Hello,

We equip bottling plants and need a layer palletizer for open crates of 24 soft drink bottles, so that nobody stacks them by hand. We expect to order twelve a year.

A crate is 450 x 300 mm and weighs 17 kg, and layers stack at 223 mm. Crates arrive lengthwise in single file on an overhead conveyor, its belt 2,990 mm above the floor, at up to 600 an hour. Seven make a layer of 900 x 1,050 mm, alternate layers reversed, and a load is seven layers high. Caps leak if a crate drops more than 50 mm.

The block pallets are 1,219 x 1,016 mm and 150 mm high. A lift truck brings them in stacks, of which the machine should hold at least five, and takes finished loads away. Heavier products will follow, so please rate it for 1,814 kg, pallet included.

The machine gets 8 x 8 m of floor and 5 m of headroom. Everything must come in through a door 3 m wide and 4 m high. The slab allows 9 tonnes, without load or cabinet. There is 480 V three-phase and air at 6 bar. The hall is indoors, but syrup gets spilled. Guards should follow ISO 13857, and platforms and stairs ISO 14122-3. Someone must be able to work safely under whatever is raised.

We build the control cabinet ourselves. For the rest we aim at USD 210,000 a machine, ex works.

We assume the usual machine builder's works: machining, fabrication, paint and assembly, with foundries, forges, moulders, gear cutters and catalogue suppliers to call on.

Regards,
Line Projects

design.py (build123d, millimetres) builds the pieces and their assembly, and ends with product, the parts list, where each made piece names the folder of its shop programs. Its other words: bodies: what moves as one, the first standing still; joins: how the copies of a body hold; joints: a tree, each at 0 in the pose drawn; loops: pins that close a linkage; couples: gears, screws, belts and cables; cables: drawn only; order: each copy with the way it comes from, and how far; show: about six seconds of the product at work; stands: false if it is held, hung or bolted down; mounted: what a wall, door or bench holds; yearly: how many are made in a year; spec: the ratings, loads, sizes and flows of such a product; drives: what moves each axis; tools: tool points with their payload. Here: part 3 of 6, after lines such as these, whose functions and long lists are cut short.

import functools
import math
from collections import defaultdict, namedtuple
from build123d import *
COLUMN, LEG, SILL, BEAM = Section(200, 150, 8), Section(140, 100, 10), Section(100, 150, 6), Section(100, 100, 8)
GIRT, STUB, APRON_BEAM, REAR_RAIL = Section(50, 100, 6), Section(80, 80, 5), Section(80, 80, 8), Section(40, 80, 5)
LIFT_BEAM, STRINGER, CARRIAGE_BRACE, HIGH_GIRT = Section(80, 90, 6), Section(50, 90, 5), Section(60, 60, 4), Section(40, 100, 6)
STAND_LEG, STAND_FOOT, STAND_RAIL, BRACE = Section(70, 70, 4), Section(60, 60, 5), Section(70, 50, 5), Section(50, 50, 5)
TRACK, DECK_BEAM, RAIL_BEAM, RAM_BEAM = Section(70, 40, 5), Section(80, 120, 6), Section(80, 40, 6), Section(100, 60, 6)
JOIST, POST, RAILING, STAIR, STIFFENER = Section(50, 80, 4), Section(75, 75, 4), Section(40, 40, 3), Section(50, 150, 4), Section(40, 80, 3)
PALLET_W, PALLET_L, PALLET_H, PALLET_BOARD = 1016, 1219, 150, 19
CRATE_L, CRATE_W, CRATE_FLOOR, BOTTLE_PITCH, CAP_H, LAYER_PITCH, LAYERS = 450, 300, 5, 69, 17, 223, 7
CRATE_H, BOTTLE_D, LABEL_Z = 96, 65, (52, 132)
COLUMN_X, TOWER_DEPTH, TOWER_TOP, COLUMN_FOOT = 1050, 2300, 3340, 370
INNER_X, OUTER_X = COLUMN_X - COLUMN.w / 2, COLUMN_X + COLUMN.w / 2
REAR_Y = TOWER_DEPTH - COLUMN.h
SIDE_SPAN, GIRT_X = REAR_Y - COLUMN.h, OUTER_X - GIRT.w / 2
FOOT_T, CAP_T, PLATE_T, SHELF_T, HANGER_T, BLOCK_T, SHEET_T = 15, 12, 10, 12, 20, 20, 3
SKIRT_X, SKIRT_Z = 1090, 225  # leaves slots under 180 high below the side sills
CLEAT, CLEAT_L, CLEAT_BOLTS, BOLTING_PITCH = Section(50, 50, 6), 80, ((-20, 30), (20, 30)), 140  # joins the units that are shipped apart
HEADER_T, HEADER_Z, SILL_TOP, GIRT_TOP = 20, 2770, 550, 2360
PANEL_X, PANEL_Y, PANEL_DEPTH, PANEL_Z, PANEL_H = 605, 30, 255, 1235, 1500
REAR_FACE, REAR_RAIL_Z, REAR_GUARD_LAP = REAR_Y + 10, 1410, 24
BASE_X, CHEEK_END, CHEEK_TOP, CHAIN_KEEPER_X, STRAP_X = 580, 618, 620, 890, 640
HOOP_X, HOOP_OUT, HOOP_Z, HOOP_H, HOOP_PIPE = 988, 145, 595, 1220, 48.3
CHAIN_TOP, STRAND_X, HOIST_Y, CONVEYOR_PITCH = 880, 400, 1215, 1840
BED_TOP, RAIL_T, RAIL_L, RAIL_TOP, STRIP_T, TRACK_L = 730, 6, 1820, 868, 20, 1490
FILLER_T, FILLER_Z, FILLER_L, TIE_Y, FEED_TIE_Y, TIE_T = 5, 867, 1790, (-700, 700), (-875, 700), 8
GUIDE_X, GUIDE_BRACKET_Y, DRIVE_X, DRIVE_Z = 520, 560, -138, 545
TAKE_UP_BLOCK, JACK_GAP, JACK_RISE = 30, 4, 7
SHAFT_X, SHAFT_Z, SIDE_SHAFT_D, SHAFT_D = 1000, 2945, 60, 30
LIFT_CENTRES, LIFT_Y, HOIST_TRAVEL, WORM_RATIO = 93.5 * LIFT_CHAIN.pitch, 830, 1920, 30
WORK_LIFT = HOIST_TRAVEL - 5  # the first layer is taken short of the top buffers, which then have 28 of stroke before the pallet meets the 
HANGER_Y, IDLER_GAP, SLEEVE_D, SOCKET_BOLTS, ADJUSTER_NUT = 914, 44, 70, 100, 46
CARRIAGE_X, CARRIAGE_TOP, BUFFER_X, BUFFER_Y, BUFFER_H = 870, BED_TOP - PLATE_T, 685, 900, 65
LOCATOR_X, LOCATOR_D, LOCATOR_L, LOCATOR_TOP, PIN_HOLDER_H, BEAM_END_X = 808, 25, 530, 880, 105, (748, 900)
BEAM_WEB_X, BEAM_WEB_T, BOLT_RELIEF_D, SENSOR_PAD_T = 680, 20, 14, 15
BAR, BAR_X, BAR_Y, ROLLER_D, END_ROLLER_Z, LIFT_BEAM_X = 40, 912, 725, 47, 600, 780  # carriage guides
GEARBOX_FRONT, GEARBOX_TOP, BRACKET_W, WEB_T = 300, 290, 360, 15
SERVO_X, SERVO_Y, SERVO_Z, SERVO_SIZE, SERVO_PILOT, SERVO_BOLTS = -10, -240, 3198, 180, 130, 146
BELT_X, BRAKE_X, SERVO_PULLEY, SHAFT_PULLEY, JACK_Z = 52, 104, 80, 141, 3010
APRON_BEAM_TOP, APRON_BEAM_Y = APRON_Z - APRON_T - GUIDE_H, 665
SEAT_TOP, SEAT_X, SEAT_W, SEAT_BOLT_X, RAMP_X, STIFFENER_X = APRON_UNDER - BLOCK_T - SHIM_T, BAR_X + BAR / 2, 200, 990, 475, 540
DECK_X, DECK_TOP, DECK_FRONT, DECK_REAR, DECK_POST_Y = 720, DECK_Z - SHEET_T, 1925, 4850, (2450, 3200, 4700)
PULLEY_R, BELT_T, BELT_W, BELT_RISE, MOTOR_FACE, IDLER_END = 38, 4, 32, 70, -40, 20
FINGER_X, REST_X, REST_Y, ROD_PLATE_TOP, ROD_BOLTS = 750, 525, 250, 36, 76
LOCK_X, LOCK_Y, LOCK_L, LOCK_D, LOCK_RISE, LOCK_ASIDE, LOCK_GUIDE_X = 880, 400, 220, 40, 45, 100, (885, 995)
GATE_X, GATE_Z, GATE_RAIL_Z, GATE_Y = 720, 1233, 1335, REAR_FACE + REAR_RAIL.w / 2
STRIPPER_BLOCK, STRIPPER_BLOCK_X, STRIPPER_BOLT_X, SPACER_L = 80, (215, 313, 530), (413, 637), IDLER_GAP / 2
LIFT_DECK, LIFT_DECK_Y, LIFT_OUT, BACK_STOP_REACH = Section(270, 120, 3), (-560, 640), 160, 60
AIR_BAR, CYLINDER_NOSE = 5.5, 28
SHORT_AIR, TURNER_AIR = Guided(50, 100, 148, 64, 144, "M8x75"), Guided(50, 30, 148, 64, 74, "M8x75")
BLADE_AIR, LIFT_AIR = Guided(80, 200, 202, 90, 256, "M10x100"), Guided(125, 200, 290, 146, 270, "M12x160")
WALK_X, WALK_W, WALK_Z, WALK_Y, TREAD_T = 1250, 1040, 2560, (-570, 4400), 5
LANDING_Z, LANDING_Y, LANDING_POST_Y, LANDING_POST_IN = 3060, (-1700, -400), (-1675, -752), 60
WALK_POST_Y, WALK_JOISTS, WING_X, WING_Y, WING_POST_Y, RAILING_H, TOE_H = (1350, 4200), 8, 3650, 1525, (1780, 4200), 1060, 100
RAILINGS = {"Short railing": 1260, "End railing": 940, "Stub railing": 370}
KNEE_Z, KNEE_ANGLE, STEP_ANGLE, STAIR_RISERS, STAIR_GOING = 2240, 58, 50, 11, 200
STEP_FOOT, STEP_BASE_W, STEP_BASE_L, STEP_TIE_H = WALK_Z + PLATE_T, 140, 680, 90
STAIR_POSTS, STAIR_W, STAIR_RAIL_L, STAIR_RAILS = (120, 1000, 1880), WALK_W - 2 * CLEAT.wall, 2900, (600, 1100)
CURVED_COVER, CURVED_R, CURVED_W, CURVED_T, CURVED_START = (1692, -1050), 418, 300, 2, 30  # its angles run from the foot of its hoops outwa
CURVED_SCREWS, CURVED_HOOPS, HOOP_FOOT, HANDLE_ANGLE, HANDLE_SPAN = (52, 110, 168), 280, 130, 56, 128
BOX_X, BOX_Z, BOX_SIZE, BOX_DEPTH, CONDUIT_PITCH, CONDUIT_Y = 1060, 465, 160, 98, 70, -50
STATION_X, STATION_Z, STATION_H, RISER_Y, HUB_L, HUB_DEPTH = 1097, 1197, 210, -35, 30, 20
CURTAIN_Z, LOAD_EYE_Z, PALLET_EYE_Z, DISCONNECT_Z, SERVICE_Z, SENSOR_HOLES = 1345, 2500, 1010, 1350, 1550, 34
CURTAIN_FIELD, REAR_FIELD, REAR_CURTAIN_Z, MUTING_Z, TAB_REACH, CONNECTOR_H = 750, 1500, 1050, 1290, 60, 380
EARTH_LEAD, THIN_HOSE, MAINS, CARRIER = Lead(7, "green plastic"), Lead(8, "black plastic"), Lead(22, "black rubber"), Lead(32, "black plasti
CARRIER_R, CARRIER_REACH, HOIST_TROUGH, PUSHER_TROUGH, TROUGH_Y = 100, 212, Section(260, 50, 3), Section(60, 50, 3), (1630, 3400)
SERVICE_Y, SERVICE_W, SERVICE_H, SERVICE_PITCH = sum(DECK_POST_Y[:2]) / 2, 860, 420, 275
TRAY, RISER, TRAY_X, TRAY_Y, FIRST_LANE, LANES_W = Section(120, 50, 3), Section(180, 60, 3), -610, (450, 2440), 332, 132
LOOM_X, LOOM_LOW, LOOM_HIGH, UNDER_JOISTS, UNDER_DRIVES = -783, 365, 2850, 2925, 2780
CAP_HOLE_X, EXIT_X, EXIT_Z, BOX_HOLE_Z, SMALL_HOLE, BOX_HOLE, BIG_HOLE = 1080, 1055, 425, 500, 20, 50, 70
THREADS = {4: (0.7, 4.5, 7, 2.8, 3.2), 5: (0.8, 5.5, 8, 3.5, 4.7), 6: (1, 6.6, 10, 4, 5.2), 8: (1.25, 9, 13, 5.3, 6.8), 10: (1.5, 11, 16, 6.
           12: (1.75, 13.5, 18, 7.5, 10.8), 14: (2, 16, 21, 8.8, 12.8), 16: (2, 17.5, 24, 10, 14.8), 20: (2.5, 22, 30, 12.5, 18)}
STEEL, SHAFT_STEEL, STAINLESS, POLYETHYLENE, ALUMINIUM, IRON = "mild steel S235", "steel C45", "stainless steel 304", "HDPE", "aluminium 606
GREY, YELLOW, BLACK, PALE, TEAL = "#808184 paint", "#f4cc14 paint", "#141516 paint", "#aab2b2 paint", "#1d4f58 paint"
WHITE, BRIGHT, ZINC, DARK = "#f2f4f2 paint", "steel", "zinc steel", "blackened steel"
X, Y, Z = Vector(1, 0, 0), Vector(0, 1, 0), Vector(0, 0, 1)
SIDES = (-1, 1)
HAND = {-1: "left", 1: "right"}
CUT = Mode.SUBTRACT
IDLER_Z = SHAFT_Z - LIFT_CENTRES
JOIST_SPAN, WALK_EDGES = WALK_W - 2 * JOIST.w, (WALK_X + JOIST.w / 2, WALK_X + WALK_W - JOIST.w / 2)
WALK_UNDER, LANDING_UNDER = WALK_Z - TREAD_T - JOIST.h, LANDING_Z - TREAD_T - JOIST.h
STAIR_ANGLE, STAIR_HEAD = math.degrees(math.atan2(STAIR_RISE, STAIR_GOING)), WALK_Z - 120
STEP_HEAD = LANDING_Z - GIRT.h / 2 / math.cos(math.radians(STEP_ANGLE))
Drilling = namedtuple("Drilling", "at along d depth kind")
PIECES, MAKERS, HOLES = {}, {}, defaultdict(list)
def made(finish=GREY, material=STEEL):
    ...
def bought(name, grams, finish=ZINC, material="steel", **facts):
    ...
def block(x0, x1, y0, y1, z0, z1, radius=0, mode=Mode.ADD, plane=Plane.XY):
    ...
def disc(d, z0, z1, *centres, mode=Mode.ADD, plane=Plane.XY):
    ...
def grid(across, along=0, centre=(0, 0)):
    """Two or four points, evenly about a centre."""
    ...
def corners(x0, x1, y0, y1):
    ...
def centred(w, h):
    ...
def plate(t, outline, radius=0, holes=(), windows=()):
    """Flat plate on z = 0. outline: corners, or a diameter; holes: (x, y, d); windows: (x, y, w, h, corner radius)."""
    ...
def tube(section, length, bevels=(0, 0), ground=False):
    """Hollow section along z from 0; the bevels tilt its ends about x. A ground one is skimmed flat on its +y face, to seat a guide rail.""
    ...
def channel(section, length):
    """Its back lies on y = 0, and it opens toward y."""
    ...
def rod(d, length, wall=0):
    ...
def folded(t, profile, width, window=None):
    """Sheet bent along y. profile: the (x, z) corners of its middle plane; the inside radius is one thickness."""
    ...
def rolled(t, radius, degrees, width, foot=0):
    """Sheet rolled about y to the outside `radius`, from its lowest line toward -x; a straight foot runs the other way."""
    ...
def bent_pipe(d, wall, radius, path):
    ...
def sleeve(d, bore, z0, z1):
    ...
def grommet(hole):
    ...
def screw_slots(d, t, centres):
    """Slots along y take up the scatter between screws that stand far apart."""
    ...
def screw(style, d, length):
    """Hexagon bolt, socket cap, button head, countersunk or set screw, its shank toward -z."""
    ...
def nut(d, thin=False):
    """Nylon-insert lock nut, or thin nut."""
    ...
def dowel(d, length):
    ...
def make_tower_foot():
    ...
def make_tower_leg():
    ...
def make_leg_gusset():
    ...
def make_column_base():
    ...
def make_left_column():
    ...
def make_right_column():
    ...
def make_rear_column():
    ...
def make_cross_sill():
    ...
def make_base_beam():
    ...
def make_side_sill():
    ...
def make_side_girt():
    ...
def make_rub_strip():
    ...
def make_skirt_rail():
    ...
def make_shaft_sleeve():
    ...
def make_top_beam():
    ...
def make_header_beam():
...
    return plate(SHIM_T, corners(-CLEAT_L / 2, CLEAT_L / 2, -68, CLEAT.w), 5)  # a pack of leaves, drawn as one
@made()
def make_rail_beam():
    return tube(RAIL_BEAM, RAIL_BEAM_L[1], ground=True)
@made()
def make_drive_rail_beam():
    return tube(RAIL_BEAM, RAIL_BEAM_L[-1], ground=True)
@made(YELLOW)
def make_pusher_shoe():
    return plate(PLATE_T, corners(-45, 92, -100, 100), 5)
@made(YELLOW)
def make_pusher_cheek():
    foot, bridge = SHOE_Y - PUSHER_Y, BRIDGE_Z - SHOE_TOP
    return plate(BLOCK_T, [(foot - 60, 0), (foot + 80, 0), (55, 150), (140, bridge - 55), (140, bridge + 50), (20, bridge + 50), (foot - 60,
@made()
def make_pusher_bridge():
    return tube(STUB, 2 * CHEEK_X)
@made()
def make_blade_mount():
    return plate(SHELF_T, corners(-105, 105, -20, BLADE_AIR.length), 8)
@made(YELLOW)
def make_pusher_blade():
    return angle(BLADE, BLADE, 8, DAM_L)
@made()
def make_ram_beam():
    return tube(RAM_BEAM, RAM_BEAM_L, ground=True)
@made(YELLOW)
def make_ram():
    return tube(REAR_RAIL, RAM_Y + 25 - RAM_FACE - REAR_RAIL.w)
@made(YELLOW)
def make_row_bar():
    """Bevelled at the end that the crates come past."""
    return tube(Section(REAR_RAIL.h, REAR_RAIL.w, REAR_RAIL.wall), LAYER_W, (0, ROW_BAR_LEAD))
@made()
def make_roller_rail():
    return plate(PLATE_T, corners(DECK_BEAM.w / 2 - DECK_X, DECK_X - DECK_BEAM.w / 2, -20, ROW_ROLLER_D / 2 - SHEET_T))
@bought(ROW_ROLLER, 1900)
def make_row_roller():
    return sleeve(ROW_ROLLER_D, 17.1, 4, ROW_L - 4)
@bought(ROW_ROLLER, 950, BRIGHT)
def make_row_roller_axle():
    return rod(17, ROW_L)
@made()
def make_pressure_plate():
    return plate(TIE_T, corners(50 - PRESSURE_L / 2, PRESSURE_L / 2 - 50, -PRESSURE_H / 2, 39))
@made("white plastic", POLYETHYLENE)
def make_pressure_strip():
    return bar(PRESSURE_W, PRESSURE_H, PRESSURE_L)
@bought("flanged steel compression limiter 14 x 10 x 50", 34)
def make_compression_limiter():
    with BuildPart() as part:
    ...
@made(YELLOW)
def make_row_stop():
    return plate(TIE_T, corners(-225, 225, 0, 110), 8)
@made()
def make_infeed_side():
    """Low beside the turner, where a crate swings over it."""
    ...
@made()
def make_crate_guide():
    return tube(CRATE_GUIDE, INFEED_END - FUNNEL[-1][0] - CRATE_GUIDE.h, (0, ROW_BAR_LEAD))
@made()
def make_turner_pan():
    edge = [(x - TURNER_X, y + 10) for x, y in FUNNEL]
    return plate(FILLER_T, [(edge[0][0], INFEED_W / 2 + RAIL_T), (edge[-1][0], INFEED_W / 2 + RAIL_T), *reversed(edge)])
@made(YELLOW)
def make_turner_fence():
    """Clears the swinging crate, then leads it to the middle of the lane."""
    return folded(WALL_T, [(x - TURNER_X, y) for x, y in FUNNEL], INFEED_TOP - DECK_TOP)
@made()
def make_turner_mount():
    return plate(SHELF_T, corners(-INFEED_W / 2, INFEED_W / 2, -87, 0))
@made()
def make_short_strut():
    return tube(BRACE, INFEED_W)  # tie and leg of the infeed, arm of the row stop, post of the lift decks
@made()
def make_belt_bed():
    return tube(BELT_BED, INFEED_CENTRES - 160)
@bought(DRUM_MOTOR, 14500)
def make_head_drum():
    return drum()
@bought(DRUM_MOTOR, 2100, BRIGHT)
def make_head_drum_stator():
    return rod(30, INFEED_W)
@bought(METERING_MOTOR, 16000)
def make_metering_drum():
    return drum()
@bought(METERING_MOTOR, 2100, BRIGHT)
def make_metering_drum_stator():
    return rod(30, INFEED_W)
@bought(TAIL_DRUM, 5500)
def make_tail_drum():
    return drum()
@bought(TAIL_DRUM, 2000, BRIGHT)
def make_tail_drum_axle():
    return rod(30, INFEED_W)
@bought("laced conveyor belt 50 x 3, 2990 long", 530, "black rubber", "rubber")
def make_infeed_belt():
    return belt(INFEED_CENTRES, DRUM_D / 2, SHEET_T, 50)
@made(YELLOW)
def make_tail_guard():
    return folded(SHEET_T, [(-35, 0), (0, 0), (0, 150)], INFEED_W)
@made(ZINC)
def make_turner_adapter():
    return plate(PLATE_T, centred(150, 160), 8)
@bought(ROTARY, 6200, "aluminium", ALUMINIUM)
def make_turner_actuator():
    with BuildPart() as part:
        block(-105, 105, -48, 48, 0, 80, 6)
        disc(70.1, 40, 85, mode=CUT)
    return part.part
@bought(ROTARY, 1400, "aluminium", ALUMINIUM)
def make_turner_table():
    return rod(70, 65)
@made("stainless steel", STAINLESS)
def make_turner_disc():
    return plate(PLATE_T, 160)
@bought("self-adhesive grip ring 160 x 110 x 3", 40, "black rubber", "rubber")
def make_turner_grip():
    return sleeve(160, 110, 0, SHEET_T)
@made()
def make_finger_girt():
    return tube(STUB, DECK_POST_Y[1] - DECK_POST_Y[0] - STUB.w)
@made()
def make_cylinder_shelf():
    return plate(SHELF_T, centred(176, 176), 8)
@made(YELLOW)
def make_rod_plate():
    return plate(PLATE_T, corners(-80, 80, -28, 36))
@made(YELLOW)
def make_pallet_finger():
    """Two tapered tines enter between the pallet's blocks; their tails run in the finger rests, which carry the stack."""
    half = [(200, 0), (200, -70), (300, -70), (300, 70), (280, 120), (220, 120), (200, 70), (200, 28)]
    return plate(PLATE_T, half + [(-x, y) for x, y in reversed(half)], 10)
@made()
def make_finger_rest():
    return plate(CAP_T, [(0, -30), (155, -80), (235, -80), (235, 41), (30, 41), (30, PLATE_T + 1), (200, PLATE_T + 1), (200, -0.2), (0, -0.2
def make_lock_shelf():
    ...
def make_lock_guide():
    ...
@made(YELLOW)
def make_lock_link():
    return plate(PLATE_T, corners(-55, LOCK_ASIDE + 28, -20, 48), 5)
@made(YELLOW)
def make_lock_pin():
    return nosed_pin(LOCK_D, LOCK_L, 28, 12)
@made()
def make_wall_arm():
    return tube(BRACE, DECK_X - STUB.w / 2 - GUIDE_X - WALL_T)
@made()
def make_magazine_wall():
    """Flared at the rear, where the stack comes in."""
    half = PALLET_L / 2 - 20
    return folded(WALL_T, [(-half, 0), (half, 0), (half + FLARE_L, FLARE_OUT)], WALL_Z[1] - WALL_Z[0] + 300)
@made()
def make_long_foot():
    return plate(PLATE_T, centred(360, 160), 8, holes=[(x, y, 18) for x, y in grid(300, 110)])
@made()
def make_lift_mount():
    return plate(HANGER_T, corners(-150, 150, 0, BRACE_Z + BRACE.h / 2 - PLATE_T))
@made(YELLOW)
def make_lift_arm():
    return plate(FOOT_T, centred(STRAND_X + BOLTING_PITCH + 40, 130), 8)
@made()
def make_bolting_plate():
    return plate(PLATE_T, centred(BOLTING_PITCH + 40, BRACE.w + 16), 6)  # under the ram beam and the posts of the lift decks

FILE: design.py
@made(YELLOW)
def make_lift_deck():
    (w, h, t), (front, rear) = LIFT_DECK, LIFT_DECK_Y
    return folded(t, [((t - w) / 2, -h), ((t - w) / 2, -t / 2), ((w - t) / 2, -t / 2), ((w - t) / 2, -h)], rear - front)


@made(YELLOW)
def make_lift_deck_rib():
    half, low = LIFT_DECK.w / 2 - LIFT_DECK.wall, LIFT_DECK.wall - LIFT_DECK.h
    return plate(FILLER_T, [(-half, low), (half, low), (half, -3), (half - 3, 0), (3 - half, 0), (-half, -3)])


# ---------------------------------------------------------------- platform


@made()
def make_walk_post():
    return tube(POST, WALK_UNDER - PLATE_T)


@made()
def make_landing_post():
    return tube(POST, LANDING_UNDER - PLATE_T)


@made()
def make_walk_beam():
    return tube(JOIST, WALK_Y[1] - WALK_Y[0])


@made()
def make_outer_walk_beam():
    return tube(JOIST, WALK_Y[1] - WALK_Y[0])


@made()
def make_post_splice():
    return plate(CLEAT.wall, [(-POST.w / 2, -110), (POST.w / 2, -110), (80, 0), (80, 70), (-80, 70), (-80, 0)], 6)


@made()
def make_landing_beam():
    return tube(JOIST, LANDING_Y[1] - LANDING_Y[0])


@made()
def make_walk_joist():
    return tube(JOIST, JOIST_SPAN)


@made()
def make_front_joist():
    return tube(JOIST, JOIST_SPAN)


@made()
def make_wing_joist():
    return tube(JOIST, WING_X - 2 * JOIST.w - WALK_X - WALK_W)


@made()
def make_wing_beam():
    return tube(JOIST, WALK_Y[1] - WING_Y)


@made()
def make_inner_wing_beam():
    return tube(JOIST, WALK_Y[1] - WING_Y)


@made()
def make_walk_plate():
    return plate(TREAD_T, corners(0, WALK_W, 0, (WALK_Y[1] - WALK_Y[0]) / 2))


@made()
def make_front_walk_plate():
    return plate(TREAD_T, corners(0, WALK_W, 0, (WALK_Y[1] - WALK_Y[0]) / 2))


@made()
def make_wing_plate():
    return plate(TREAD_T, corners(0, WING_X - WALK_X - WALK_W, 0, WALK_Y[1] - WING_Y))


@made()
def make_landing_plate():
    return plate(TREAD_T, corners(0, WALK_W, 0, LANDING_Y[1] - LANDING_Y[0]))


@made()
def make_knee_brace():
    return tube(BRACE, (LANDING_UNDER - KNEE_Z) / math.sin(math.radians(KNEE_ANGLE)), (KNEE_ANGLE, KNEE_ANGLE - 90))


@made()
def make_walk_hanger():
    return tube(BRACE, LANDING_UNDER - STEP_FOOT)


@made()
def make_riser_plate():
    return plate(SHEET_T, corners(0, JOIST_SPAN, 0, LANDING_UNDER - STEP_FOOT), windows=[(JOIST_SPAN / 2, 200, JOIST_SPAN - 60, 16, 6)])


@made()
def make_step_stringer():
    return tube(GIRT, (STEP_HEAD - STEP_FOOT) / math.sin(math.radians(STEP_ANGLE)), (STEP_ANGLE - 90, STEP_ANGLE))


@made()
def make_step_base():
    return plate(PLATE_T, centred(STEP_BASE_W, STEP_BASE_L))


@made()
def make_step_tie():
    return plate(CLEAT.wall, corners(-WALK_W / 2, WALK_W / 2, -STEP_TIE_H, 0))


@made()
def make_tread_end():
    return plate(CLEAT.wall, corners(-110, 110, -70, 0), 4)


@made()
def make_stair_stringer():
    return tube(STAIR, (STAIR_HEAD - PLATE_T) / math.sin(math.radians(STAIR_ANGLE)), (STAIR_ANGLE - 90, STAIR_ANGLE))


@made()
def make_stair_tread():
    return folded(SHEET_T, [(-110, -40), (-110, 0), (110, 0), (110, -40)], STAIR_W - 2 * STAIR.w)


@bought("self-adhesive anti-slip tread strip 150 x 900", 160, "black rubber", "rubber")
def make_tread_grip():
    return plate(1, centred(150, 900), 10)


def screen_outline():
    """From the landing's edge, along y and up."""
    run = 270
    return [(-265, 0), (0, 0), (run, -run * math.tan(math.radians(STEP_ANGLE))), (run, 85), (150, 265), (-265, 690)]


@made(YELLOW)
def make_step_screen():
    return plate(SHEET_T, screen_outline())


@made(YELLOW)
def make_screen_rim():
    back, _, foot, *top = screen_outline()
    return plate(BLOCK_T, [foot, *top, back, (-225, 0), (-225, 590), (118, 240), (230, 72), (230, foot[1] + 48)])


@made(WHITE)
def make_curved_cover():
    return rolled(CURVED_T, CURVED_R + CURVED_T, 180 - CURVED_START, CURVED_W)


@made(PALE)
def make_cover_hoop():
    return rolled(TIE_T, CURVED_R, 180, 50, HOOP_FOOT)


@bought(f"bow handle, {HANDLE_SPAN} centres, tapped M6", 150, "stainless steel", STAINLESS)
def make_cover_handle():
    with BuildPart() as part:
        with BuildLine(Plane.YZ) as bow:
            FilletPolyline((-HANDLE_SPAN / 2, 0), (-HANDLE_SPAN / 2, 38), (HANDLE_SPAN / 2, 38), (HANDLE_SPAN / 2, 0), radius=16)
        with BuildSketch():
            with Locations((0, -HANDLE_SPAN / 2)):
                Circle(6)
        sweep(path=bow.wire())
    return part.part


@made(YELLOW)
def make_step_handrail():
    return bent_pipe(42.4, 3.2, 85, [(460, STEP_FOOT - LANDING_Z), (460, 430), (140, 950), (-80, 950), (-80, 0)])


@made(YELLOW)
def make_stair_handrail():
    return tube(RAILING, STAIR_RAIL_L)


@made(YELLOW)
def make_railing_post():
    return tube(RAILING, RAILING_H)


@made(YELLOW)
def make_short_railing():
    return tube(RAILING, RAILINGS["Short railing"])


@made(YELLOW)
def make_end_railing():
    return tube(RAILING, RAILINGS["End railing"])


@made(YELLOW)
def make_stub_railing():
    return tube(RAILING, RAILINGS["Stub railing"])


@made()
def make_short_toe_board():
    return plate(SHEET_T, corners(0, RAILINGS["Short railing"], 0, TOE_H))


@made()
def make_end_toe_board():
    return plate(SHEET_T, corners(0, RAILINGS["End railing"], 0, TOE_H))


@made()
def make_stub_toe_board():
    return plate(SHEET_T, corners(0, RAILINGS["Stub railing"], 0, TOE_H))


# ---------------------------------------------------------------- controls and air

WHISKER_SWITCH = "whisker limit switch 24 V"
STATION = "control station 24 V with emergency stop, key selector and reset"


def junction_box(side):
    """Open toward z, with two conduit hubs toward the machine's middle and one on top."""
    half, inward = BOX_SIZE / 2, Plane((0, 0, -CONDUIT_Y), x_dir=Y, z_dir=X * -side)
    upward = Plane((side * (STATION_X - BOX_X), 0, -RISER_Y), x_dir=X, z_dir=Y)
    with BuildPart() as part:
        block(-half, half, -half, half, 0, BOX_DEPTH, 8)
        disc(58, half, half + HUB_L, *grid(CONDUIT_PITCH), plane=inward)
        disc(35, half, half + HUB_L, plane=upward)
        with BuildSketch(Plane.XY.offset(3)):
            Rectangle(BOX_SIZE - 6, BOX_SIZE - 6)
            with Locations(*grid(BOX_SIZE - 16, BOX_SIZE - 16)):
                Circle(10, mode=CUT)
        extrude(amount=BOX_DEPTH, mode=CUT)
        for d, plane, centres in ((48.3, inward, grid(CONDUIT_PITCH)), (26.9, upward, [(0, 0)])):
            disc(d + 0.1, half + HUB_L - HUB_DEPTH, half + HUB_L, *centres, plane=plane, mode=CUT)
            disc(d - 6, half - 4, half + HUB_L, *centres, plane=plane, mode=CUT)
        disc(BOX_HOLE, 0, 3, (0, BOX_HOLE_Z - BOX_Z), mode=CUT)
    return part.part


@bought("junction box 160 x 160 x 100 with conduit hubs, left hand", 1900, PALE)
def make_left_box():
    return junction_box(-1)


@bought("junction box 160 x 160 x 100 with conduit hubs, right hand", 1900, PALE)
def make_right_box():
    return junction_box(1)


@made(PALE)
def make_box_lid():
    return plate(SHEET_T, centred(BOX_SIZE + 4, BOX_SIZE + 4), 10)


@bought("three-tier terminal strip, 36 ways, 300 V 10 A", 260, "#9a9c94 plastic", "PA6")
def make_terminal_strip():
    with BuildPart() as part:
        block(-62, 62, -18, 18, 0, 5)
        with BuildSketch(Plane.XY.offset(5)):
            with GridLocations(8, 0, 12, 1):
                Rectangle(7, 36)
        extrude(amount=35)
    return part.part


@made(ZINC)
def make_cross_conduit():
    return rod(48.3, 2 * (BOX_X - BOX_SIZE / 2 - HUB_L + HUB_DEPTH), 3.2)  # 1 1/2 inch rigid conduit


@made(ZINC)
def make_riser_conduit():
    return rod(26.9, STATION_Z - STATION_H / 2 - BOX_Z - BOX_SIZE / 2 - 2 * (HUB_L - HUB_DEPTH), 2.6)  # 3/4 inch rigid conduit


@bought("twin conduit strap, 1 1/2 inch", 260)
def make_conduit_strap():
    """About the conduits, which run along z; its foot lies toward x."""
    reach = (COLUMN.h - SILL.w) / 2 - CONDUIT_Y
    with BuildPart() as part:
        disc(55, -16, 16, *grid(0, CONDUIT_PITCH))
        block(-5, reach, -9, 9, -16, 16)
        block(reach - 40, reach, -20, 20, -45, 45)
        disc(48.4, -16, 16, *grid(0, CONDUIT_PITCH), mode=CUT)
    return part.part


@bought(STATION, 900, "#c4c8ca paint", ALUMINIUM)
def make_control_station():
    half, downward = STATION_H / 2, Plane((0, 0, -RISER_Y), x_dir=X, z_dir=-Y)
    with BuildPart() as part:
        block(-45, 45, -half, half, 0, 70, 6)
        disc(35, half, half + HUB_L, plane=downward)
        disc(27, half + HUB_L - HUB_DEPTH, half + HUB_L, plane=downward, mode=CUT)
        disc(34, 70, 77, (0, -55), (0, 0), (0, 55))
        disc(22, 77, 82, (0, -55))
        block(-4, 4, -15, 15, 77, 94, 2)
        disc(11, 60, 70, *grid(0, STATION_H - 24), mode=CUT)
    return part.part


@bought(STATION, 40, "#c8202a plastic", "PA6")
def make_stop_button():
    with BuildPart() as part:
        disc(20, 0, 12)
        disc(38, 12, 24)
        fillet(part.edges().sort_by(Axis.Z)[-1], 7)
    return part.part


def light_curtain(field, screw_d):
    half = field / 2
    with BuildPart() as part:
        block(-19, 19, -half, half, 12, 62, 3)
        for end in SIDES:
            block(-15, 15, end * (half - 15), end * (half + 15), 0, 50)
            block(-15, 15, end * (half + 15), end * (half + 50), 0, 4)
        screw_slots(screw_d, 4, grid(0, field + 70))
    return part.part


@bought("safety light curtain 24 V, type 4, 750 field, with muting", 1500, YELLOW, ALUMINIUM)
def make_light_curtain():
    return light_curtain(CURTAIN_FIELD, 6)


@bought("safety light curtain 24 V, type 4, 1500 field", 2800, YELLOW, ALUMINIUM)
def make_rear_light_curtain():
    return light_curtain(REAR_FIELD, 5)


@bought(WHISKER_SWITCH, 15, BLACK, "spring steel", flexible=True)
def make_switch_whisker():
    return dowel(4, 190)


@bought(WHISKER_SWITCH, 280, BLACK, "zinc")
def make_whisker_switch():
    with BuildPart() as part:
        block(-35, 35, -22, 22, -65, 0, 4)
        disc(18, 0, 10)
    return part.part


def sensor(w, h, t):
    with BuildPart() as part:
        block(-w / 2, w / 2, -h / 2, h / 2, 0, t, 3)
        disc(14, t, t + 3)
    return part.part


@bought("diffuse photo eye 24 V, 1 m range", 60, "#f4cc14 plastic", "ABS")
def make_photo_eye():
    return sensor(50, 30, 18)


@bought("muting photo eye 24 V with background suppression, 300 mm range", 60, "black plastic", "ABS")
def make_muting_eye():
    return sensor(50, 30, 18)


@made()
def make_eye_arm():
    return plate(RAIL_T, corners(0, 175, -20, 20))


@made()
def make_hoist_trough():
    return channel(HOIST_TROUGH, SEAT_TOP - SILL_TOP - 30)


@made()
def make_pusher_trough():
    return channel(PUSHER_TROUGH, TROUGH_Y[1] - TROUGH_Y[0])


@made(YELLOW)
def make_carrier_arm():
    return folded(FILLER_T, [(-50, FILLER_T / 2), (0, FILLER_T / 2), (0, CARRIER_REACH + CARRIER.d / 2)], 60)


@bought("end bracket of an energy chain 32 x 32, bend radius 100", 30, "black plastic", "PA6")
def make_carrier_bracket():
    """The chain leaves it toward y."""
    half = CARRIER.d / 2
    with BuildPart() as part:
        block(-half, half, -25, 0, 0, 2)
        block(-half, half, 0, 30, 0, CARRIER.d)
        block(2 - half, half - 2, 0, 30, 2, CARRIER.d - 2, mode=CUT)
    return part.part


@bought("inductive proximity switch 24 V, 10 mm range", 70, "black plastic", "PBT-GF30")
def make_proximity_switch():
    return sensor(50, 26, 18)


@made()
def make_sensor_pad():
    return plate(SENSOR_PAD_T, centred(50, 26))


@made()
def make_sensor_tab():
    return plate(RAIL_T, corners(-30, 30, 0, TAB_REACH + 18), 4)


@made()
def make_column_cap():
    return plate(RAIL_T, centred(COLUMN.w, COLUMN.h), 1.5 * COLUMN.wall, holes=[(CAP_HOLE_X - COLUMN_X, 0, BIG_HOLE)])


@made()
def make_cable_tray():
    return channel(TRAY, TRAY_Y[1] - TRAY_Y[0])


@made()
def make_lower_riser_tray():
    return channel(RISER, SERVICE_Z - EXIT_Z)


@made()
def make_upper_riser_tray():
    return channel(RISER, UNDER_DRIVES - SERVICE_Z - SERVICE_H)


@bought("push-in cable grommet for a 20 hole", 2, "black rubber", "rubber EPDM")
def make_small_grommet():
    return grommet(SMALL_HOLE)


@bought("push-in cable grommet for a 50 hole", 6, "black rubber", "rubber EPDM")
def make_box_grommet():
    return grommet(BOX_HOLE)


@bought("push-in cable grommet for a 70 hole", 9, "black rubber", "rubber EPDM")
def make_large_grommet():
    return grommet(BIG_HOLE)


@bought("beacon and muting lamp 24 V on a 600 pole", 900, "white plastic", "PC")
def make_beacon():
    with BuildPart() as part:
        disc(66, 0, 6)
        disc(25, 6, 600)
        disc(70, 600, 780)
        fillet(part.edges().sort_by(Axis.Z)[-1], 12)
    return part.part


@bought("lockable main disconnect switch 480 V 60 A", 2200, "#4a4f55 paint")
def make_disconnect():
    with BuildPart() as part:
        block(-55, 55, -120, 120, 0, 52, 6)
        block(-20, 20, -145, 145, 0, 4, 4)
        block(-8, 8, -35, 35, 52, 66, 3)
    return part.part


@made()
def make_service_plate():
    return plate(PLATE_T, corners(-SERVICE_W / 2, SERVICE_W / 2, 0, SERVICE_H), 10)


@bought("air service unit G1/2: shut-off valve, filter-regulator, gauge and 24 V dump valve", 2100, "aluminium", ALUMINIUM)
def make_air_service_unit():
    upright = Plane((0, 0, 40), x_dir=X, z_dir=Y)
    with BuildPart() as part:
        block(-115, 115, -20, 20, 0, 4, 4)
        block(-90, 90, -32, 32, 4, 74, 6)
        disc(52, -150, -32, plane=upright)
        disc(44, 32, 100, plane=upright)
        disc(30, 32, 66, *grid(124), plane=upright)
        disc(46, 74, 92)
    return part.part


@bought("valve bank, 13 solenoid valves 5/2 and one 5/3, 24 V, with fieldbus inputs", 3200, "#4a4f55 paint", ALUMINIUM)
def make_valve_bank():
    with BuildPart() as part:
        block(-145, 145, -20, 20, 0, 4, 4)
        block(-120, 120, -60, 60, 4, 34, 4)
        with BuildSketch(Plane.XY.offset(34)):
            with GridLocations(16.5, 0, 14, 1):
                Rectangle(15, 110)
        extrude(amount=40)
    return part.part


@bought("earth ring terminal M8, 16 mm2", 14, "chrome", "copper")
def make_earth_lug():
    with BuildPart() as part:
        block(-9, 9, -9, 20, 0, 2, 4)
        block(-5, 5, 14, 34, 0, 12, 2)
    return part.part


@bought("connector box 240 x 380 with six keyed size 24B sockets for the cabinet's cables, and a 480 V 63 A inlet and outlet", 8500, PALE, ALUMINIUM)
def make_connector_box():
    with BuildPart() as part:
        block(-145, 145, -20, 20, 0, 4, 4)
        block(-120, 120, -CONNECTOR_H / 2, CONNECTOR_H / 2, 4, 124, 8)
        with BuildSketch(Plane.XY.offset(124)):
            with Locations((-40, 0)), GridLocations(0, 60, 1, 6):
                RectangleRounded(140, 44, 6)
        extrude(amount=28)
        disc(70, 124, 170, *grid(0, 180, (75, 0)))
    return part.part


# ---------------------------------------------------------------- what the machine handles

FULL_CRATE = "crate of 24 capped soft drink bottles"


def block_pallet():
    board, rows = PALLET_BOARD, ((-PALLET_W / 2, 130 - PALLET_W / 2), (-75, 75), (PALLET_W / 2 - 130, PALLET_W / 2))
    with BuildPart() as part:
        for x0, x1 in rows:
            block(x0, x1, -PALLET_L / 2, PALLET_L / 2, 0, board)
            block(x0, x1, -PALLET_L / 2, PALLET_L / 2, PALLET_H - 2 * board, PALLET_H - board)
            for y0, y1 in ((2 - PALLET_L / 2, 190 - PALLET_L / 2), (-48, 48), (PALLET_L / 2 - 190, PALLET_L / 2 - 2)):
                block(x0 + 2, x1 - 2, y0, y1, board, PALLET_H - 2 * board)
        for end in SIDES:
            block(-PALLET_W / 2, PALLET_W / 2, end * (PALLET_L / 2 - 140), end * PALLET_L / 2, 0, board)
        with BuildSketch(Plane.XY.offset(PALLET_H - board)):
            with GridLocations(0, (PALLET_L - 139) / 7, 1, 8):
                Rectangle(PALLET_W, 139)
        extrude(amount=board)
    return part.part


@bought("block pallet 48 x 40 inch", 30000, "#4f9ccb paint", "pine", prop=True)
def make_pallet():
    return block_pallet()


@bought("plastic block pallet 48 x 40 inch", 22000, "#17191e plastic", POLYETHYLENE, prop=True)
def make_empty_pallet():
    return block_pallet()


@bought(FULL_CRATE, 1400, "#3558a4 plastic", POLYETHYLENE, prop=True)
def make_crate():
    """Low and castellated; each end has a handle bar over a window that is open down to the floor."""
    length, width = CRATE_L - 2, CRATE_W - 2
    with BuildPart() as part:
        block(-length / 2, length / 2, -width / 2, width / 2, 0, CRATE_H, 24)
        block(8 - length / 2, length / 2 - 8, 8 - width / 2, width / 2 - 8, CRATE_FLOOR, CRATE_H, 16, mode=CUT)
        notch = [(-8, 33), (8, 33), (13, 42), (20, CRATE_H), (-20, CRATE_H), (-13, 42)]
        with BuildSketch(Plane.XZ):
            with GridLocations(BOTTLE_PITCH, 0, 6, 1):
                Polygon(*notch, align=None)
        extrude(amount=width, both=True, mode=CUT)
        half = [(5, 28), (13, CRATE_FLOOR), (63, CRATE_FLOOR), (57, 50), (48, 58), (22, 58), (12, 52)]
        with BuildSketch(Plane.YZ):
            with GridLocations(3 * BOTTLE_PITCH, 0, 2, 1):
                Polygon(*notch, align=None)
            Polygon((-52, 84), (52, 84), (56, CRATE_H), (-56, CRATE_H), align=None)
            Polygon(*half, *[(-y, z) for y, z in reversed(half)], align=None)
        extrude(amount=length, both=True, mode=CUT)
    return part.part


@bought(FULL_CRATE, 20, "#8ea6de plastic", "PP", prop=True)
def make_bottle_sleeves():
    with BuildPart() as part:
        with BuildSketch(Plane.XY.offset(LABEL_Z[0])):
            with GridLocations(BOTTLE_PITCH, BOTTLE_PITCH, 6, 4):
                Circle(BOTTLE_D / 2 + 0.8)
                Circle(BOTTLE_D / 2, mode=CUT)
        extrude(amount=LABEL_Z[1] - LABEL_Z[0])
    return part.part


@bought(FULL_CRATE, 15500, "#17120e plastic", "PET", prop=True)
def make_bottles():
    neck = LAYER_PITCH - CAP_H
    with BuildPart() as bottle:
        with BuildSketch(Plane.XZ):
            Polygon((0, CRATE_FLOOR), (BOTTLE_D / 2, CRATE_FLOOR), (BOTTLE_D / 2, 148), (26, 174), (12, 194), (12, neck), (0, neck), align=None)
        revolve(axis=Axis.Z)
    with BuildPart() as part:
        with GridLocations(BOTTLE_PITCH, BOTTLE_PITCH, 6, 4):
            add(bottle.part)
    return part.part


@bought(FULL_CRATE, 70, "#ecd92c plastic", "PP", prop=True)
def make_bottle_caps():
    with BuildPart() as part:
        with BuildSketch(Plane.XY.offset(LAYER_PITCH - CAP_H)):
            with GridLocations(BOTTLE_PITCH, BOTTLE_PITCH, 6, 4):
                Circle(15.5)
        extrude(amount=CAP_H)
    return part.part


# ---------------------------------------------------------------- layout: where each copy stands, what holds it, and when it goes in

Copy = namedtuple("Copy", "name piece place body")
PLACES, BODIES, STEPS = defaultdict(list), defaultdict(list, frame=[]), [[]]
JOINS, JOINTS, LOOPS, COUPLES, DRIVES, CABLES, NAMED, WIRED, BELT_MOUNTS, EYE_TABS = [], [], [], [], [], [], {}, {}, {}, {}
STANDARDS = {"Bolt": "ISO4017", "Cap screw": "ISO4762", "Button screw": "ISO7380", "Flat screw": "ISO10642", "Set screw": "ISO4026",
             "Lock nut": "ISO10511", "Thin nut": "ISO4035", "Large washer": "large washer ISO 7093,"}


def aim(direction, x, y, z):
    """A place whose z points along `direction` and whose y points as far up as it can."""
    return Plane((x, y, z), x_dir=Z.cross(direction), z_dir=direction).location


def across(side, x, y, t, z):
    """For a plate that stands from y to y + t, its own x pointing outward on that side."""
    return aim(Y * -side, side * x, y + t * (side > 0), z)


def lying(direction, x, y, z):
    """For a level piece whose own y points along `direction`."""
    return Plane((x, y, z), x_dir=direction.cross(Z), z_dir=Z).location


def sloping(direction, degrees, x, y, z):
    return aim(direction * math.cos(math.radians(degrees)) + Z * math.sin(math.radians(degrees)), x, y, z)


def spot(place, x=0, y=0, z=0):
    return (place * Pos(x, y, z)).position


def axis_of(place, along=Z):
    return spot(place, *along) - spot(place)


def numbers(vector):
    return [round(v, 4) + 0.0 for v in vector]


def copy_of(make, place, body="frame"):
    PLACES[make.piece].append(place)
    copy = Copy(f"{make.piece}-{len(PLACES[make.piece])}", make.piece, place, body)
    BODIES[body].append(copy.name)
    NAMED[copy.name] = copy
    return copy


def way_in(way, travel):
    """A direction, or a list of moves from the copy's place outward."""
    return {"path": [numbers(move) for move in way]} if isinstance(way, list) else {"from": numbers(way), "travel": travel}


def step(copies, way, travel=60):
    STEPS[-1].append({"put": [copy.name for copy in copies], **(way_in(way, travel) if STEPS[-1] else {})})
    return copies


def join(kind, copy, *others):
    JOINS.extend([copy.name, other.name, kind] for other in others)


def put(make, place, way=Z, body="frame", travel=60):
    return step([copy_of(make, place, body)], way, travel)[0]


def weld(make, place, way, *onto):
    """MIG fillet welds to each of `onto`."""
    copy = put(make, place, way, onto[0].body)
    join("weld", copy, *onto)
    return copy


def pair(fixed, moving, place, on, body, way=None, shift=0, travel=60):
    """The two parts of a bought unit that moves."""
    return step([copy_of(fixed, place, on), copy_of(moving, place * Pos(0, 0, shift), body)], way or axis_of(place), travel)


def wind(make, place, body="frame"):
    """Chains and open belts are threaded and joined in place; the two endless belts are slipped over a free shaft end."""
    copy = copy_of(make, place, body)
    STEPS[-1].append({"put": [copy.name], "in_place": "wound"})
    return copy


def on_the_bench():
    STEPS.append([])


def bring_in(name, way, travel=100):
    steps = STEPS.pop()
    STEPS[-1].extend([{"group": name, "steps": steps}, {"put": ["@" + name], **way_in(way, travel)}])


def bore(copy, at, along, d, depth, kind="clear"):
    back = copy.place.inverse()
    hole = Drilling(Vector(numbers(spot(back, *at))), Vector(numbers(axis_of(back, along))), d, depth, kind)
    if hole not in HOLES[copy.piece]:
        HOLES[copy.piece].append(hole)

def standard(style, size, shape, **facts):
    name = f"{style} {size}"
    if name not in MAKERS:
        PIECES[name], MAKERS[name] = {"bought": f"{STANDARDS[style]} {size}", "finish": ZINC, **facts}, functools.cache(shape)
        MAKERS[name].piece = name
    return MAKERS[name]


def fasten(kind, seat, points, through, into, grip, body=None, via=()):
    """Screws at `points` of the face `seat`, which is the face of `into`; they clamp `grip` of the pieces `through`. Each is set with thread locker, or without `into` gets a lock nut."""
    style, size = kind.rsplit(" ", 1)
    d, length = map(int, size[1:].split("x"))
    body, out = body or (into or through[0]).body, axis_of(seat)
    make = standard(style, size, lambda: screw(style, d, length))
    step([copy_of(make, seat * Pos(x, y, grip), body) for x, y in points], [out * (length + 2), *via] if via else out, length + 2)
    for x, y in points:
        for copy in through:
            bore(copy, spot(seat, x, y, grip), -out, THREADS[d][1], grip, "countersunk" if style == "Flat screw" else "clear")
        if into:
            bore(into, spot(seat, x, y), -out, d, max(length - grip + 2, 0 if "bought" in PIECES[into.piece] else 14), "tapped")
    if not into:
        make = standard("Lock nut", f"M{d}", lambda: nut(d))
        step([copy_of(make, seat * Pos(x, y) * Rot(180, 0, 0), body) for x, y in points], [out * (grip - length - 2), *via] if via else -out, length - grip + 2)


def bolt_through(kind, face, points, *layers):
    """Bolts and lock nuts through the `layers` (copy, thickness) that lie under `face`."""
    depth, clear = 0, THREADS[int(kind.split(" M")[1].split("x")[0])][1]
    for copy, t in layers:
        for point in points:
            bore(copy, spot(face, *point, -depth), -axis_of(face), clear, t)
        depth += t
    fasten(kind, face * Pos(0, 0, -depth), points, [], None, depth, layers[0][0].body)


def oversize_holes(d, face, points, *layers):
    """Holes 8 too large under large washers, so the `layers` are aligned before their bolts are drawn tight. Gives the grip."""
    depth, t = 0, d / 4
    for copy, thickness in layers:
        for point in points:
            bore(copy, spot(face, *point, -depth), -axis_of(face), d + 8, thickness)
        depth += thickness
    make = standard("Large washer", f"M{d}", lambda: sleeve(3 * d + (d > 10), d + 0.5, 0, t), material="steel", grams=round(0.012 * d ** 3))
    step([copy_of(make, face * Pos(*point)) for point in points], axis_of(face), 10)
    return depth + t


def cleat(at, out, away, onto):
    """An angle that is welded to `onto` and lies on the next unit's face at `at`. Gives it, and the face for the heads of its bolts."""
    seat = Plane(at, x_dir=away.cross(out), z_dir=out).location
    lug = weld(make_cleat, seat * aim(X, -CLEAT_L / 2, 0, 0), away, onto)
    for point in CLEAT_BOLTS:
        bore(lug, spot(seat, *point, CLEAT.wall), -out, THREADS[10][1], CLEAT.wall)
    return lug, seat * Pos(0, 0, CLEAT.wall)


def cleated(at, out, away, onto, into):
    fasten("Bolt M10x20", cleat(at, out, away, onto)[1] * Pos(0, 0, -CLEAT.wall), CLEAT_BOLTS, [], into, CLEAT.wall)


def jack_lug(at, out, taut, support):
    """Behind an idler's bolt, which comes through `support` at `at`."""
    seat = Plane(at, x_dir=taut, z_dir=out).location
    return seat, weld(make_jack_lug, seat * aim(-X, -TAKE_UP_BLOCK / 2 - JACK_GAP, 0, 0), out, support)


def take_up(seat, lug, via=()):
    put(make_take_up_block, seat, [axis_of(seat) * 20, *via], lug.body)
    fasten("Cap screw M8x50", lug.place * Pos(0, 0, CAP_T), [(0, JACK_RISE)], [], lug, 50 - CAP_T - JACK_GAP, via=via)


def hinge(name, place, on="frame", **more):
    JOINTS.append({"name": name, "type": "hinge", "on": on, "moves": name, "at": numbers(spot(place)), "axis": numbers(axis_of(place)), **more})


def slide(name, at, along, low, high, on="frame", **more):
    JOINTS.append({"name": name, "type": "slide", "on": on, "moves": name, "at": numbers(at), "axis": numbers(along), "range": [low, high], **more})


def follows(follower, driver, **how):
    COUPLES.append({"follows": follower.body, "drive": driver.body, "between": [follower.name, driver.name], **how})


def hauled(follower, driver, loop, ratio):
    """A wheel, and a slide that is clamped to its chain or belt."""
    COUPLES.append({"follows": follower.body, "drive": driver.body, "between": [driver.name, follower.name], "belt": loop, "ratio": ratio})


def drive(name, by, rated, peak, speed, brake=True):
    DRIVES.append({"joint": name, "by": [copy.name for copy in by], "rated": rated, "peak": peak, "speed": speed, "brake": brake})


def big_bearing(place, body, support, column=None, nut_plate=None):
    """On the front face, three of its bolts go through the column's wall into a nut plate."""
    housing, ring = pair(make_shaft_bearing, make_shaft_bearing_ring, place, "frame", body)
    for point in grid(BIG_BOLTS, BIG_BOLTS):
        x = spot(place, *point).X
        if column and abs(x) > INNER_X:
            fasten("Bolt M16x50", place * Pos(0, 0, -COLUMN.wall), [point], [housing, column], nut_plate, 21 + COLUMN.wall)
        else:
            fasten("Bolt M16x40", place, [point], [housing], support, 21, via=[axis_of(place) * 60, X * math.copysign(100, -x)])
    return ring


def small_bearing(place, body, support):
    housing, ring = pair(make_flange_bearing, make_flange_bearing_ring, place, support.body, body, travel=30)
    fasten("Bolt M14x30", place, grid(SMALL_BOLTS), [housing], support, 14)
    return ring


def motor_and_wheel(name, size, makers, place, support, slotted=False, via=()):
    """A gear motor behind its plate, with a keyed wheel in the plane of `place`."""
    out, face = axis_of(place), place * Pos(0, 0, MOTOR_FACE)
    motor = pair(*makers[:2], face, support.body, name, -out, travel=80)
    fasten("Bolt " + size.screw, face, grid(size.bolts, size.bolts), [] if slotted else [support], motor[0], size.plate, via=via)
    wheel = put(makers[2], place, [out * 52, *via], name)
    fasten("Set screw M8x10", wheel.place * Pos(0, size.shaft / 2 + 13, 24) * Rot(-90, 0, 0), [(0, 0)], [], wheel, 0)
    hinge(name, place, support.body)
    return motor, wheel


def air_force(bore_d):
    return round(AIR_BAR / 10 * math.pi * bore_d ** 2 / 4, -1)


def air_axis(name, size, makers, place, support, out=0):
    """A guided cylinder screwed to `support`; `out` is how far it stands out."""
    body, rods = pair(*makers, place, support.body, name, axis_of(place, Y), out)
    points = grid(round(0.44 * size.width), size.length - 30, (0, CYLINDER_NOSE + size.length / 2))
    fasten("Cap screw " + size.screw, place * Pos(0, -size.thick / 2, 0) * Rot(-90, 0, 0), points, [body], support, size.thick)
    slide(name, spot(place), axis_of(place), -out, size.stroke - out, support.body)
    force = air_force(size.bore)
    drive(name, (body, rods), force, force, 100 if size is LIFT_AIR else 200, size is BLADE_AIR)
    WIRED[name] = body
    return rods


def pop_up_stop(name, place, mount):
    rods = air_axis(name, TURNER_AIR, (make_turner_cylinder, make_turner_cylinder_rods), place, mount)
    screwed_on(make_pop_up_stop, place, "Flat screw M6x30", grid(ROD_BOLTS), rods, BLOCK_T)


def sensor_on(job, make, place, support):
    WIRED[job] = screwed_on(make, place, "Cap screw M4x25", grid(SENSOR_HOLES), support, 18)


def sensor_on_tab(job, make, tab):
    sensor_on(job, make, tab.place * Pos(0, TAB_REACH, RAIL_T), tab)


def corner_name(side, end):
    return f"{HAND[side]} {'rear' if end > 0 else 'front'}"


def tower():
    columns = {}
    for side in SIDES:
        for end in SIDES:
            x, y = side * COLUMN_X, TOWER_DEPTH / 2 + end * REAR_Y / 2
            foot = put(make_tower_foot, Pos(x, y, 0))
            leg = weld(make_tower_leg, Pos(x, y, FOOT_T), Z, foot)
            for way in SIDES:
                weld(make_leg_gusset, aim(X * way, x - way * CAP_T / 2, y + way * LEG.h / 2, FOOT_T), Y * way, foot, leg)
            base = weld(make_column_base, Pos(x, y, COLUMN_FOOT - CAP_T), Z, leg)
            make = make_rear_column if end > 0 else make_right_column if side > 0 else make_left_column
            columns[side, end] = weld(make, Pos(x, y, COLUMN_FOOT), Z, base)
        weld(make_column_nut_plate, across(side, SHAFT_X, COLUMN.wall, HANGER_T, SHAFT_Z), [Z * 600], columns[side, -1])
    front, rear = ([columns[side, end] for side in SIDES] for end in SIDES)
    sills = [weld(make_cross_sill, aim(X, -INNER_X, TOWER_DEPTH / 2 + end * REAR_Y / 2, SILL_TOP - SILL.h / 2), Y * end, *posts) for end, posts in zip(SIDES, (front, rear))]
    beams = [weld(make_header_beam, aim(X, -INNER_X, HEADER_T + BEAM.w / 2, z), -Y, *front) for z in (HEADER_Z + 90, TOWER_TOP - BEAM.h / 2)]
    header = weld(make_header_plate, aim(-Y, 0, HEADER_T, HEADER_Z), -Y, *beams)
    weld(make_jack_block, Pos(SERVO_X - 24, 0, JACK_Z - 45), -Y, header)
    weld(make_rear_header, aim(X, -INNER_X, REAR_FACE + BEAM.w / 2, DECK_TOP - DECK_BEAM.h - BEAM.h / 2), Y, *rear)
    rail = weld(make_rear_rail, aim(X, -INNER_X, GATE_Y, REAR_RAIL_Z), Y, *rear)
    uprights = [weld(make_gate_upright, Pos(side * (GATE_X + RAILING.w / 2), GATE_Y, REAR_RAIL_Z - REAR_RAIL.h / 2) * Rot(180, 0, 0), -Z, rail) for side in SIDES]
    for make, z in ((make_magazine_gate, GATE_Z), (make_gate_rail, GATE_RAIL_Z)):
        weld(make, aim(X, -GATE_X, GATE_Y, z), Y, *uprights)
    for side in SIDES:
        out, posts = X * side, [columns[side, end] for end in SIDES]

        def lengthwise(x, z):
            return aim(Y * side, side * x, TOWER_DEPTH / 2 - side * SIDE_SPAN / 2, z)

        base_beam = weld(make_base_beam, aim(Y, side * BASE_X, (COLUMN.h + SILL.w) / 2, SILL_TOP - BEAM.h / 2), Z, *sills)
        sill = weld(make_side_sill, lengthwise(GIRT_X, SILL_TOP - GIRT.h / 2), out, *posts)
        weld(make_skirt_rail, aim(Y, side * SKIRT_X, (COLUMN.h + LEG.h) / 2, SKIRT_Z), out, *[at_corner("Tower leg", side, end) for end in SIDES])
        girt, apron_girt = (weld(make_side_girt, lengthwise(OUTER_X - HIGH_GIRT.w / 2, z - HIGH_GIRT.h / 2), out, *posts) for z in (GIRT_TOP, SEAT_TOP))
        if side < 0:
            weld(make_hoist_trough, lying(X, HIGH_GIRT.w - OUTER_X, HOIST_Y, SILL_TOP), X, girt, apron_girt)
        for end in SIDES:
            y = HOIST_Y + end * LIFT_Y
            stub = weld(make_stub, aim(-out, side * (OUTER_X - GIRT.w), HOIST_Y + end * APRON_BEAM_Y, SILL_TOP - STUB.h / 2), Z, sill)
            seat_stub = weld(make_seat_stub, aim(out, side * SEAT_X, HOIST_Y + end * BAR_Y, SEAT_TOP - BLOCK_T - STUB.h / 2), Z, apron_girt)
            seat = weld(make_apron_seat, lying(Y * side, side * SEAT_BOLT_X, HOIST_Y + end * APRON_BEAM_Y, SEAT_TOP - BLOCK_T), Z, apron_girt, seat_stub)
            weld(make_guide_bar, lying(Y * -end, side * BAR_X, HOIST_Y + end * BAR_Y, SILL_TOP - STUB.h), -out, stub, seat_stub, seat)
            lock_y = HOIST_Y + end * LOCK_Y
            lock_stub = weld(make_stub, aim(out, side * LOCK_X, lock_y, GIRT_TOP - STUB.h / 2), Z, girt)
            lock_shelf = weld(make_lock_shelf, lying(out, side * LOCK_X, lock_y, GIRT_TOP), Z, girt, lock_stub)
            for x in LOCK_GUIDE_X:
                weld(make_lock_guide, aim(out, side * x, lock_y, GIRT_TOP + SHELF_T + LOCK_RISE), Z, lock_shelf)
            post = weld(make_cheek_post, aim(-out, side * CHEEK_END, y, SILL_TOP), Z, base_beam)
            cheeks = [weld(make_idler_cheek, across(side, SHAFT_X, y + way * IDLER_GAP / 2 - PLATE_T * (way < 0), PLATE_T, IDLER_Z), Z, sill, post) for way in SIDES]
            weld(make_socket_seat, Pos(side * LOCATOR_X, y, SILL_TOP - BEAM.h) * Rot(180, 0, 0), -Z, *cheeks)
            weld(make_sensor_tab, lying(Y * end, side * (SHAFT_X - 45), y - end * TAB_REACH, SILL_TOP - BEAM.h - RAIL_T), -Z, cheeks[end < 0])
            bracket = weld(make_buffer_bracket, aim(X * end, side * (BUFFER_X + 20) - end * CAP_T / 2, y + end * (IDLER_GAP / 2 + PLATE_T), CHEEK_TOP), Z, cheeks[end > 0])
            weld(make_buffer_plate, lying(Y * side, side * BUFFER_X, HOIST_Y + end * BUFFER_Y, CARRIAGE_TOP - BUFFER_H - CAP_T), Z, bracket)
        top = weld(make_top_beam, lengthwise(OUTER_X - BEAM.w / 2, TOWER_TOP - BEAM.h / 2), Z, *posts)
        for end in SIDES:
            weld(make_column_cap, lying(Y * side, side * COLUMN_X, TOWER_DEPTH / 2 + end * REAR_Y / 2, TOWER_TOP), Z, columns[side, end])
            weld(make_shaft_hanger, across(side, SHAFT_X, HOIST_Y + end * HANGER_Y - HANGER_T * (end < 0), HANGER_T, SHAFT_Z), out, top, apron_girt)
        on_the_bench()
        panel = put(make_inner_panel, across(side, PANEL_X, PANEL_Y, SHEET_T, PANEL_Z))
        edge = weld(make_panel_return, aim(X, side * PANEL_X - SHEET_T * (side < 0), PANEL_Y + SHEET_T, PANEL_Z), Y, panel)
        for z in (PANEL_Z, PANEL_Z + PANEL_H - SHEET_T):
            weld(make_panel_rib, Pos(side * (PANEL_X + SHEET_T), PANEL_Y + SHEET_T, z + SHEET_T * (side < 0)) * Rot(0, 90 - 90 * side, 0), Y, panel, edge)
        bring_in(HAND[side] + " inner panel", -Y, 400)
        join("weld", panel, posts[0])
        shelf_top = SHAFT_Z + GEARBOX_TOP + BLOCK_T
        shelf = weld(make_gearbox_shelf, Pos(side * SHAFT_X, 0, shelf_top - BLOCK_T), -Y, posts[0], header)
        gussets = [weld(make_shelf_gusset, aim(-X, side * SHAFT_X + way * 120 + CAP_T / 2, 0, shelf_top), Z, shelf, posts[0] if way == side else header) for way in SIDES]
        weld(make_shelf_lip, aim(Y, side * SHAFT_X, -GEARBOX_FRONT, shelf_top), -Y, shelf, *gussets)
        weld(make_curtain_hoop, aim(-X, side * HOOP_X, 0, HOOP_Z), -Y, posts[0])
        bore(posts[0], Vector(side * SHAFT_X, 0, SHAFT_Z), Y, SLEEVE_D + 0.5, COLUMN.h)
        weld(make_shaft_sleeve, aim(Y, side * SHAFT_X, 0, SHAFT_Z), [Y * -200], posts[0])
    place = aim(Y, TRAY_X, TRAY_Y[0], SILL_TOP - SILL.h - TRAY.h)
    tray = weld(make_cable_tray, place, -Z, sills[1])
    weld(make_tie_strip, aim(X, *spot(place, -TRAY.w / 2, TRAY.h + SILL.h - BEAM.h - TRACK.w / 2, 40)) * Rot(0, 0, 90), -Z, tray, on_side("Base beam", -1))


def tower_fittings():
    """The chain anchor's top edge reaches the middle of the final limit as the carriage meets the top buffers."""
    for job, side, lift in (("hoist down", -1, 0), ("hoist up", -1, WORK_LIFT), ("hoist final limit", 1, HOIST_TRAVEL + BLOCK_T)):
        pad = weld(make_sensor_pad, aim(Y, side * (BAR_X + 7), HOIST_Y + BAR_Y + BAR / 2, BED_TOP + lift) * Rot(0, 0, 90), Y, at_corner("Guide bar", side, 1))
        sensor_on(job, make_proximity_switch, pad.place * Pos(0, 0, SENSOR_PAD_T), pad)
    for side in SIDES:
        for end in SIDES:
            keeper, _ = (put(make_spacer, aim(Y * end, side * CHAIN_KEEPER_X, HOIST_Y + end * y, IDLER_Z)) for y in (LIFT_Y - SPACER_L, LIFT_Y))
            cheek = NAMED[f"Idler cheek-{1 + 4 * (side > 0) + 2 * (end > 0)}"]
            fasten("Cap screw M8x75", keeper.place * Pos(0, 0, -PLATE_T), [(0, 0)], [cheek], None, IDLER_GAP + 2 * PLATE_T)
            sensor_on_tab(corner_name(side, end) + " slack chain", make_proximity_switch, at_corner("Sensor tab", side, end))
            for girt in (at_corner("Side girt", side, level) for level in SIDES):
                face = aim(X * -side, side * (OUTER_X - HIGH_GIRT.w), HOIST_Y + end * LIFT_Y, spot(girt.place).Z)
                strip = put(make_rub_strip, lying(X * -side, *spot(face, 0, -HIGH_GIRT.h / 2, RAIL_T / 2)), X * -side)
                fasten("Flat screw M6x16", face, grid(54), [strip], girt, RAIL_T, via=[X * -side * 600])
    for k, place in enumerate(PLACES["Buffer plate"], 1):
        bore(NAMED[f"Buffer plate-{k}"], spot(place, z=CAP_T), -Z, 12, CAP_T, "tapped")
        put(make_buffer, place * Pos(0, 0, CAP_T))


def stripper():
    """Lets one pallet pass under the gate, and holds back a second that rides on it. Spacers moved from under the bar to over it set it lower."""
    gate, seat = NAMED["Magazine gate-1"], Pos(0, GATE_Y, GATE_Z - HIGH_GIRT.h / 2) * Rot(180, 0, 0)
    points = [(side * x, 0) for side in SIDES for x in STRIPPER_BOLT_X]

    def spacers(depth):
        step([copy_of(make_spacer, seat * Pos(*point, depth)) for point in points], -Z)

    spacers(0)
    flat = put(make_stripper_bar, seat * Pos(0, 0, SPACER_L), -Z)
    for k in (1, 2):
        spacers(PLATE_T + k * SPACER_L)
    fasten("Cap screw M8x90", seat, points, [flat], gate, PLATE_T + 3 * SPACER_L)
    for side in SIDES:
        for x in STRIPPER_BLOCK_X:
            screwed_on(make_stripper_block, flat.place * Pos(side * x, 0, PLATE_T), "Cap screw M8x90", grid(STRIPPER_BLOCK / 2), flat, STRIPPER_BLOCK)


def on_side(piece_name, side):
    return NAMED[f"{piece_name}-{1 + (side > 0)}"]


def at_corner(piece_name, side, end):
    return NAMED[f"{piece_name}-{1 + 2 * (side > 0) + (end > 0)}"]


def flared(side, t, y, z):
    """For a wall in line with the pallet guides, whose rear end is folded outward."""
    return Plane((side * (GUIDE_X + t / 2), y, z), x_dir=Y, z_dir=X * side).location
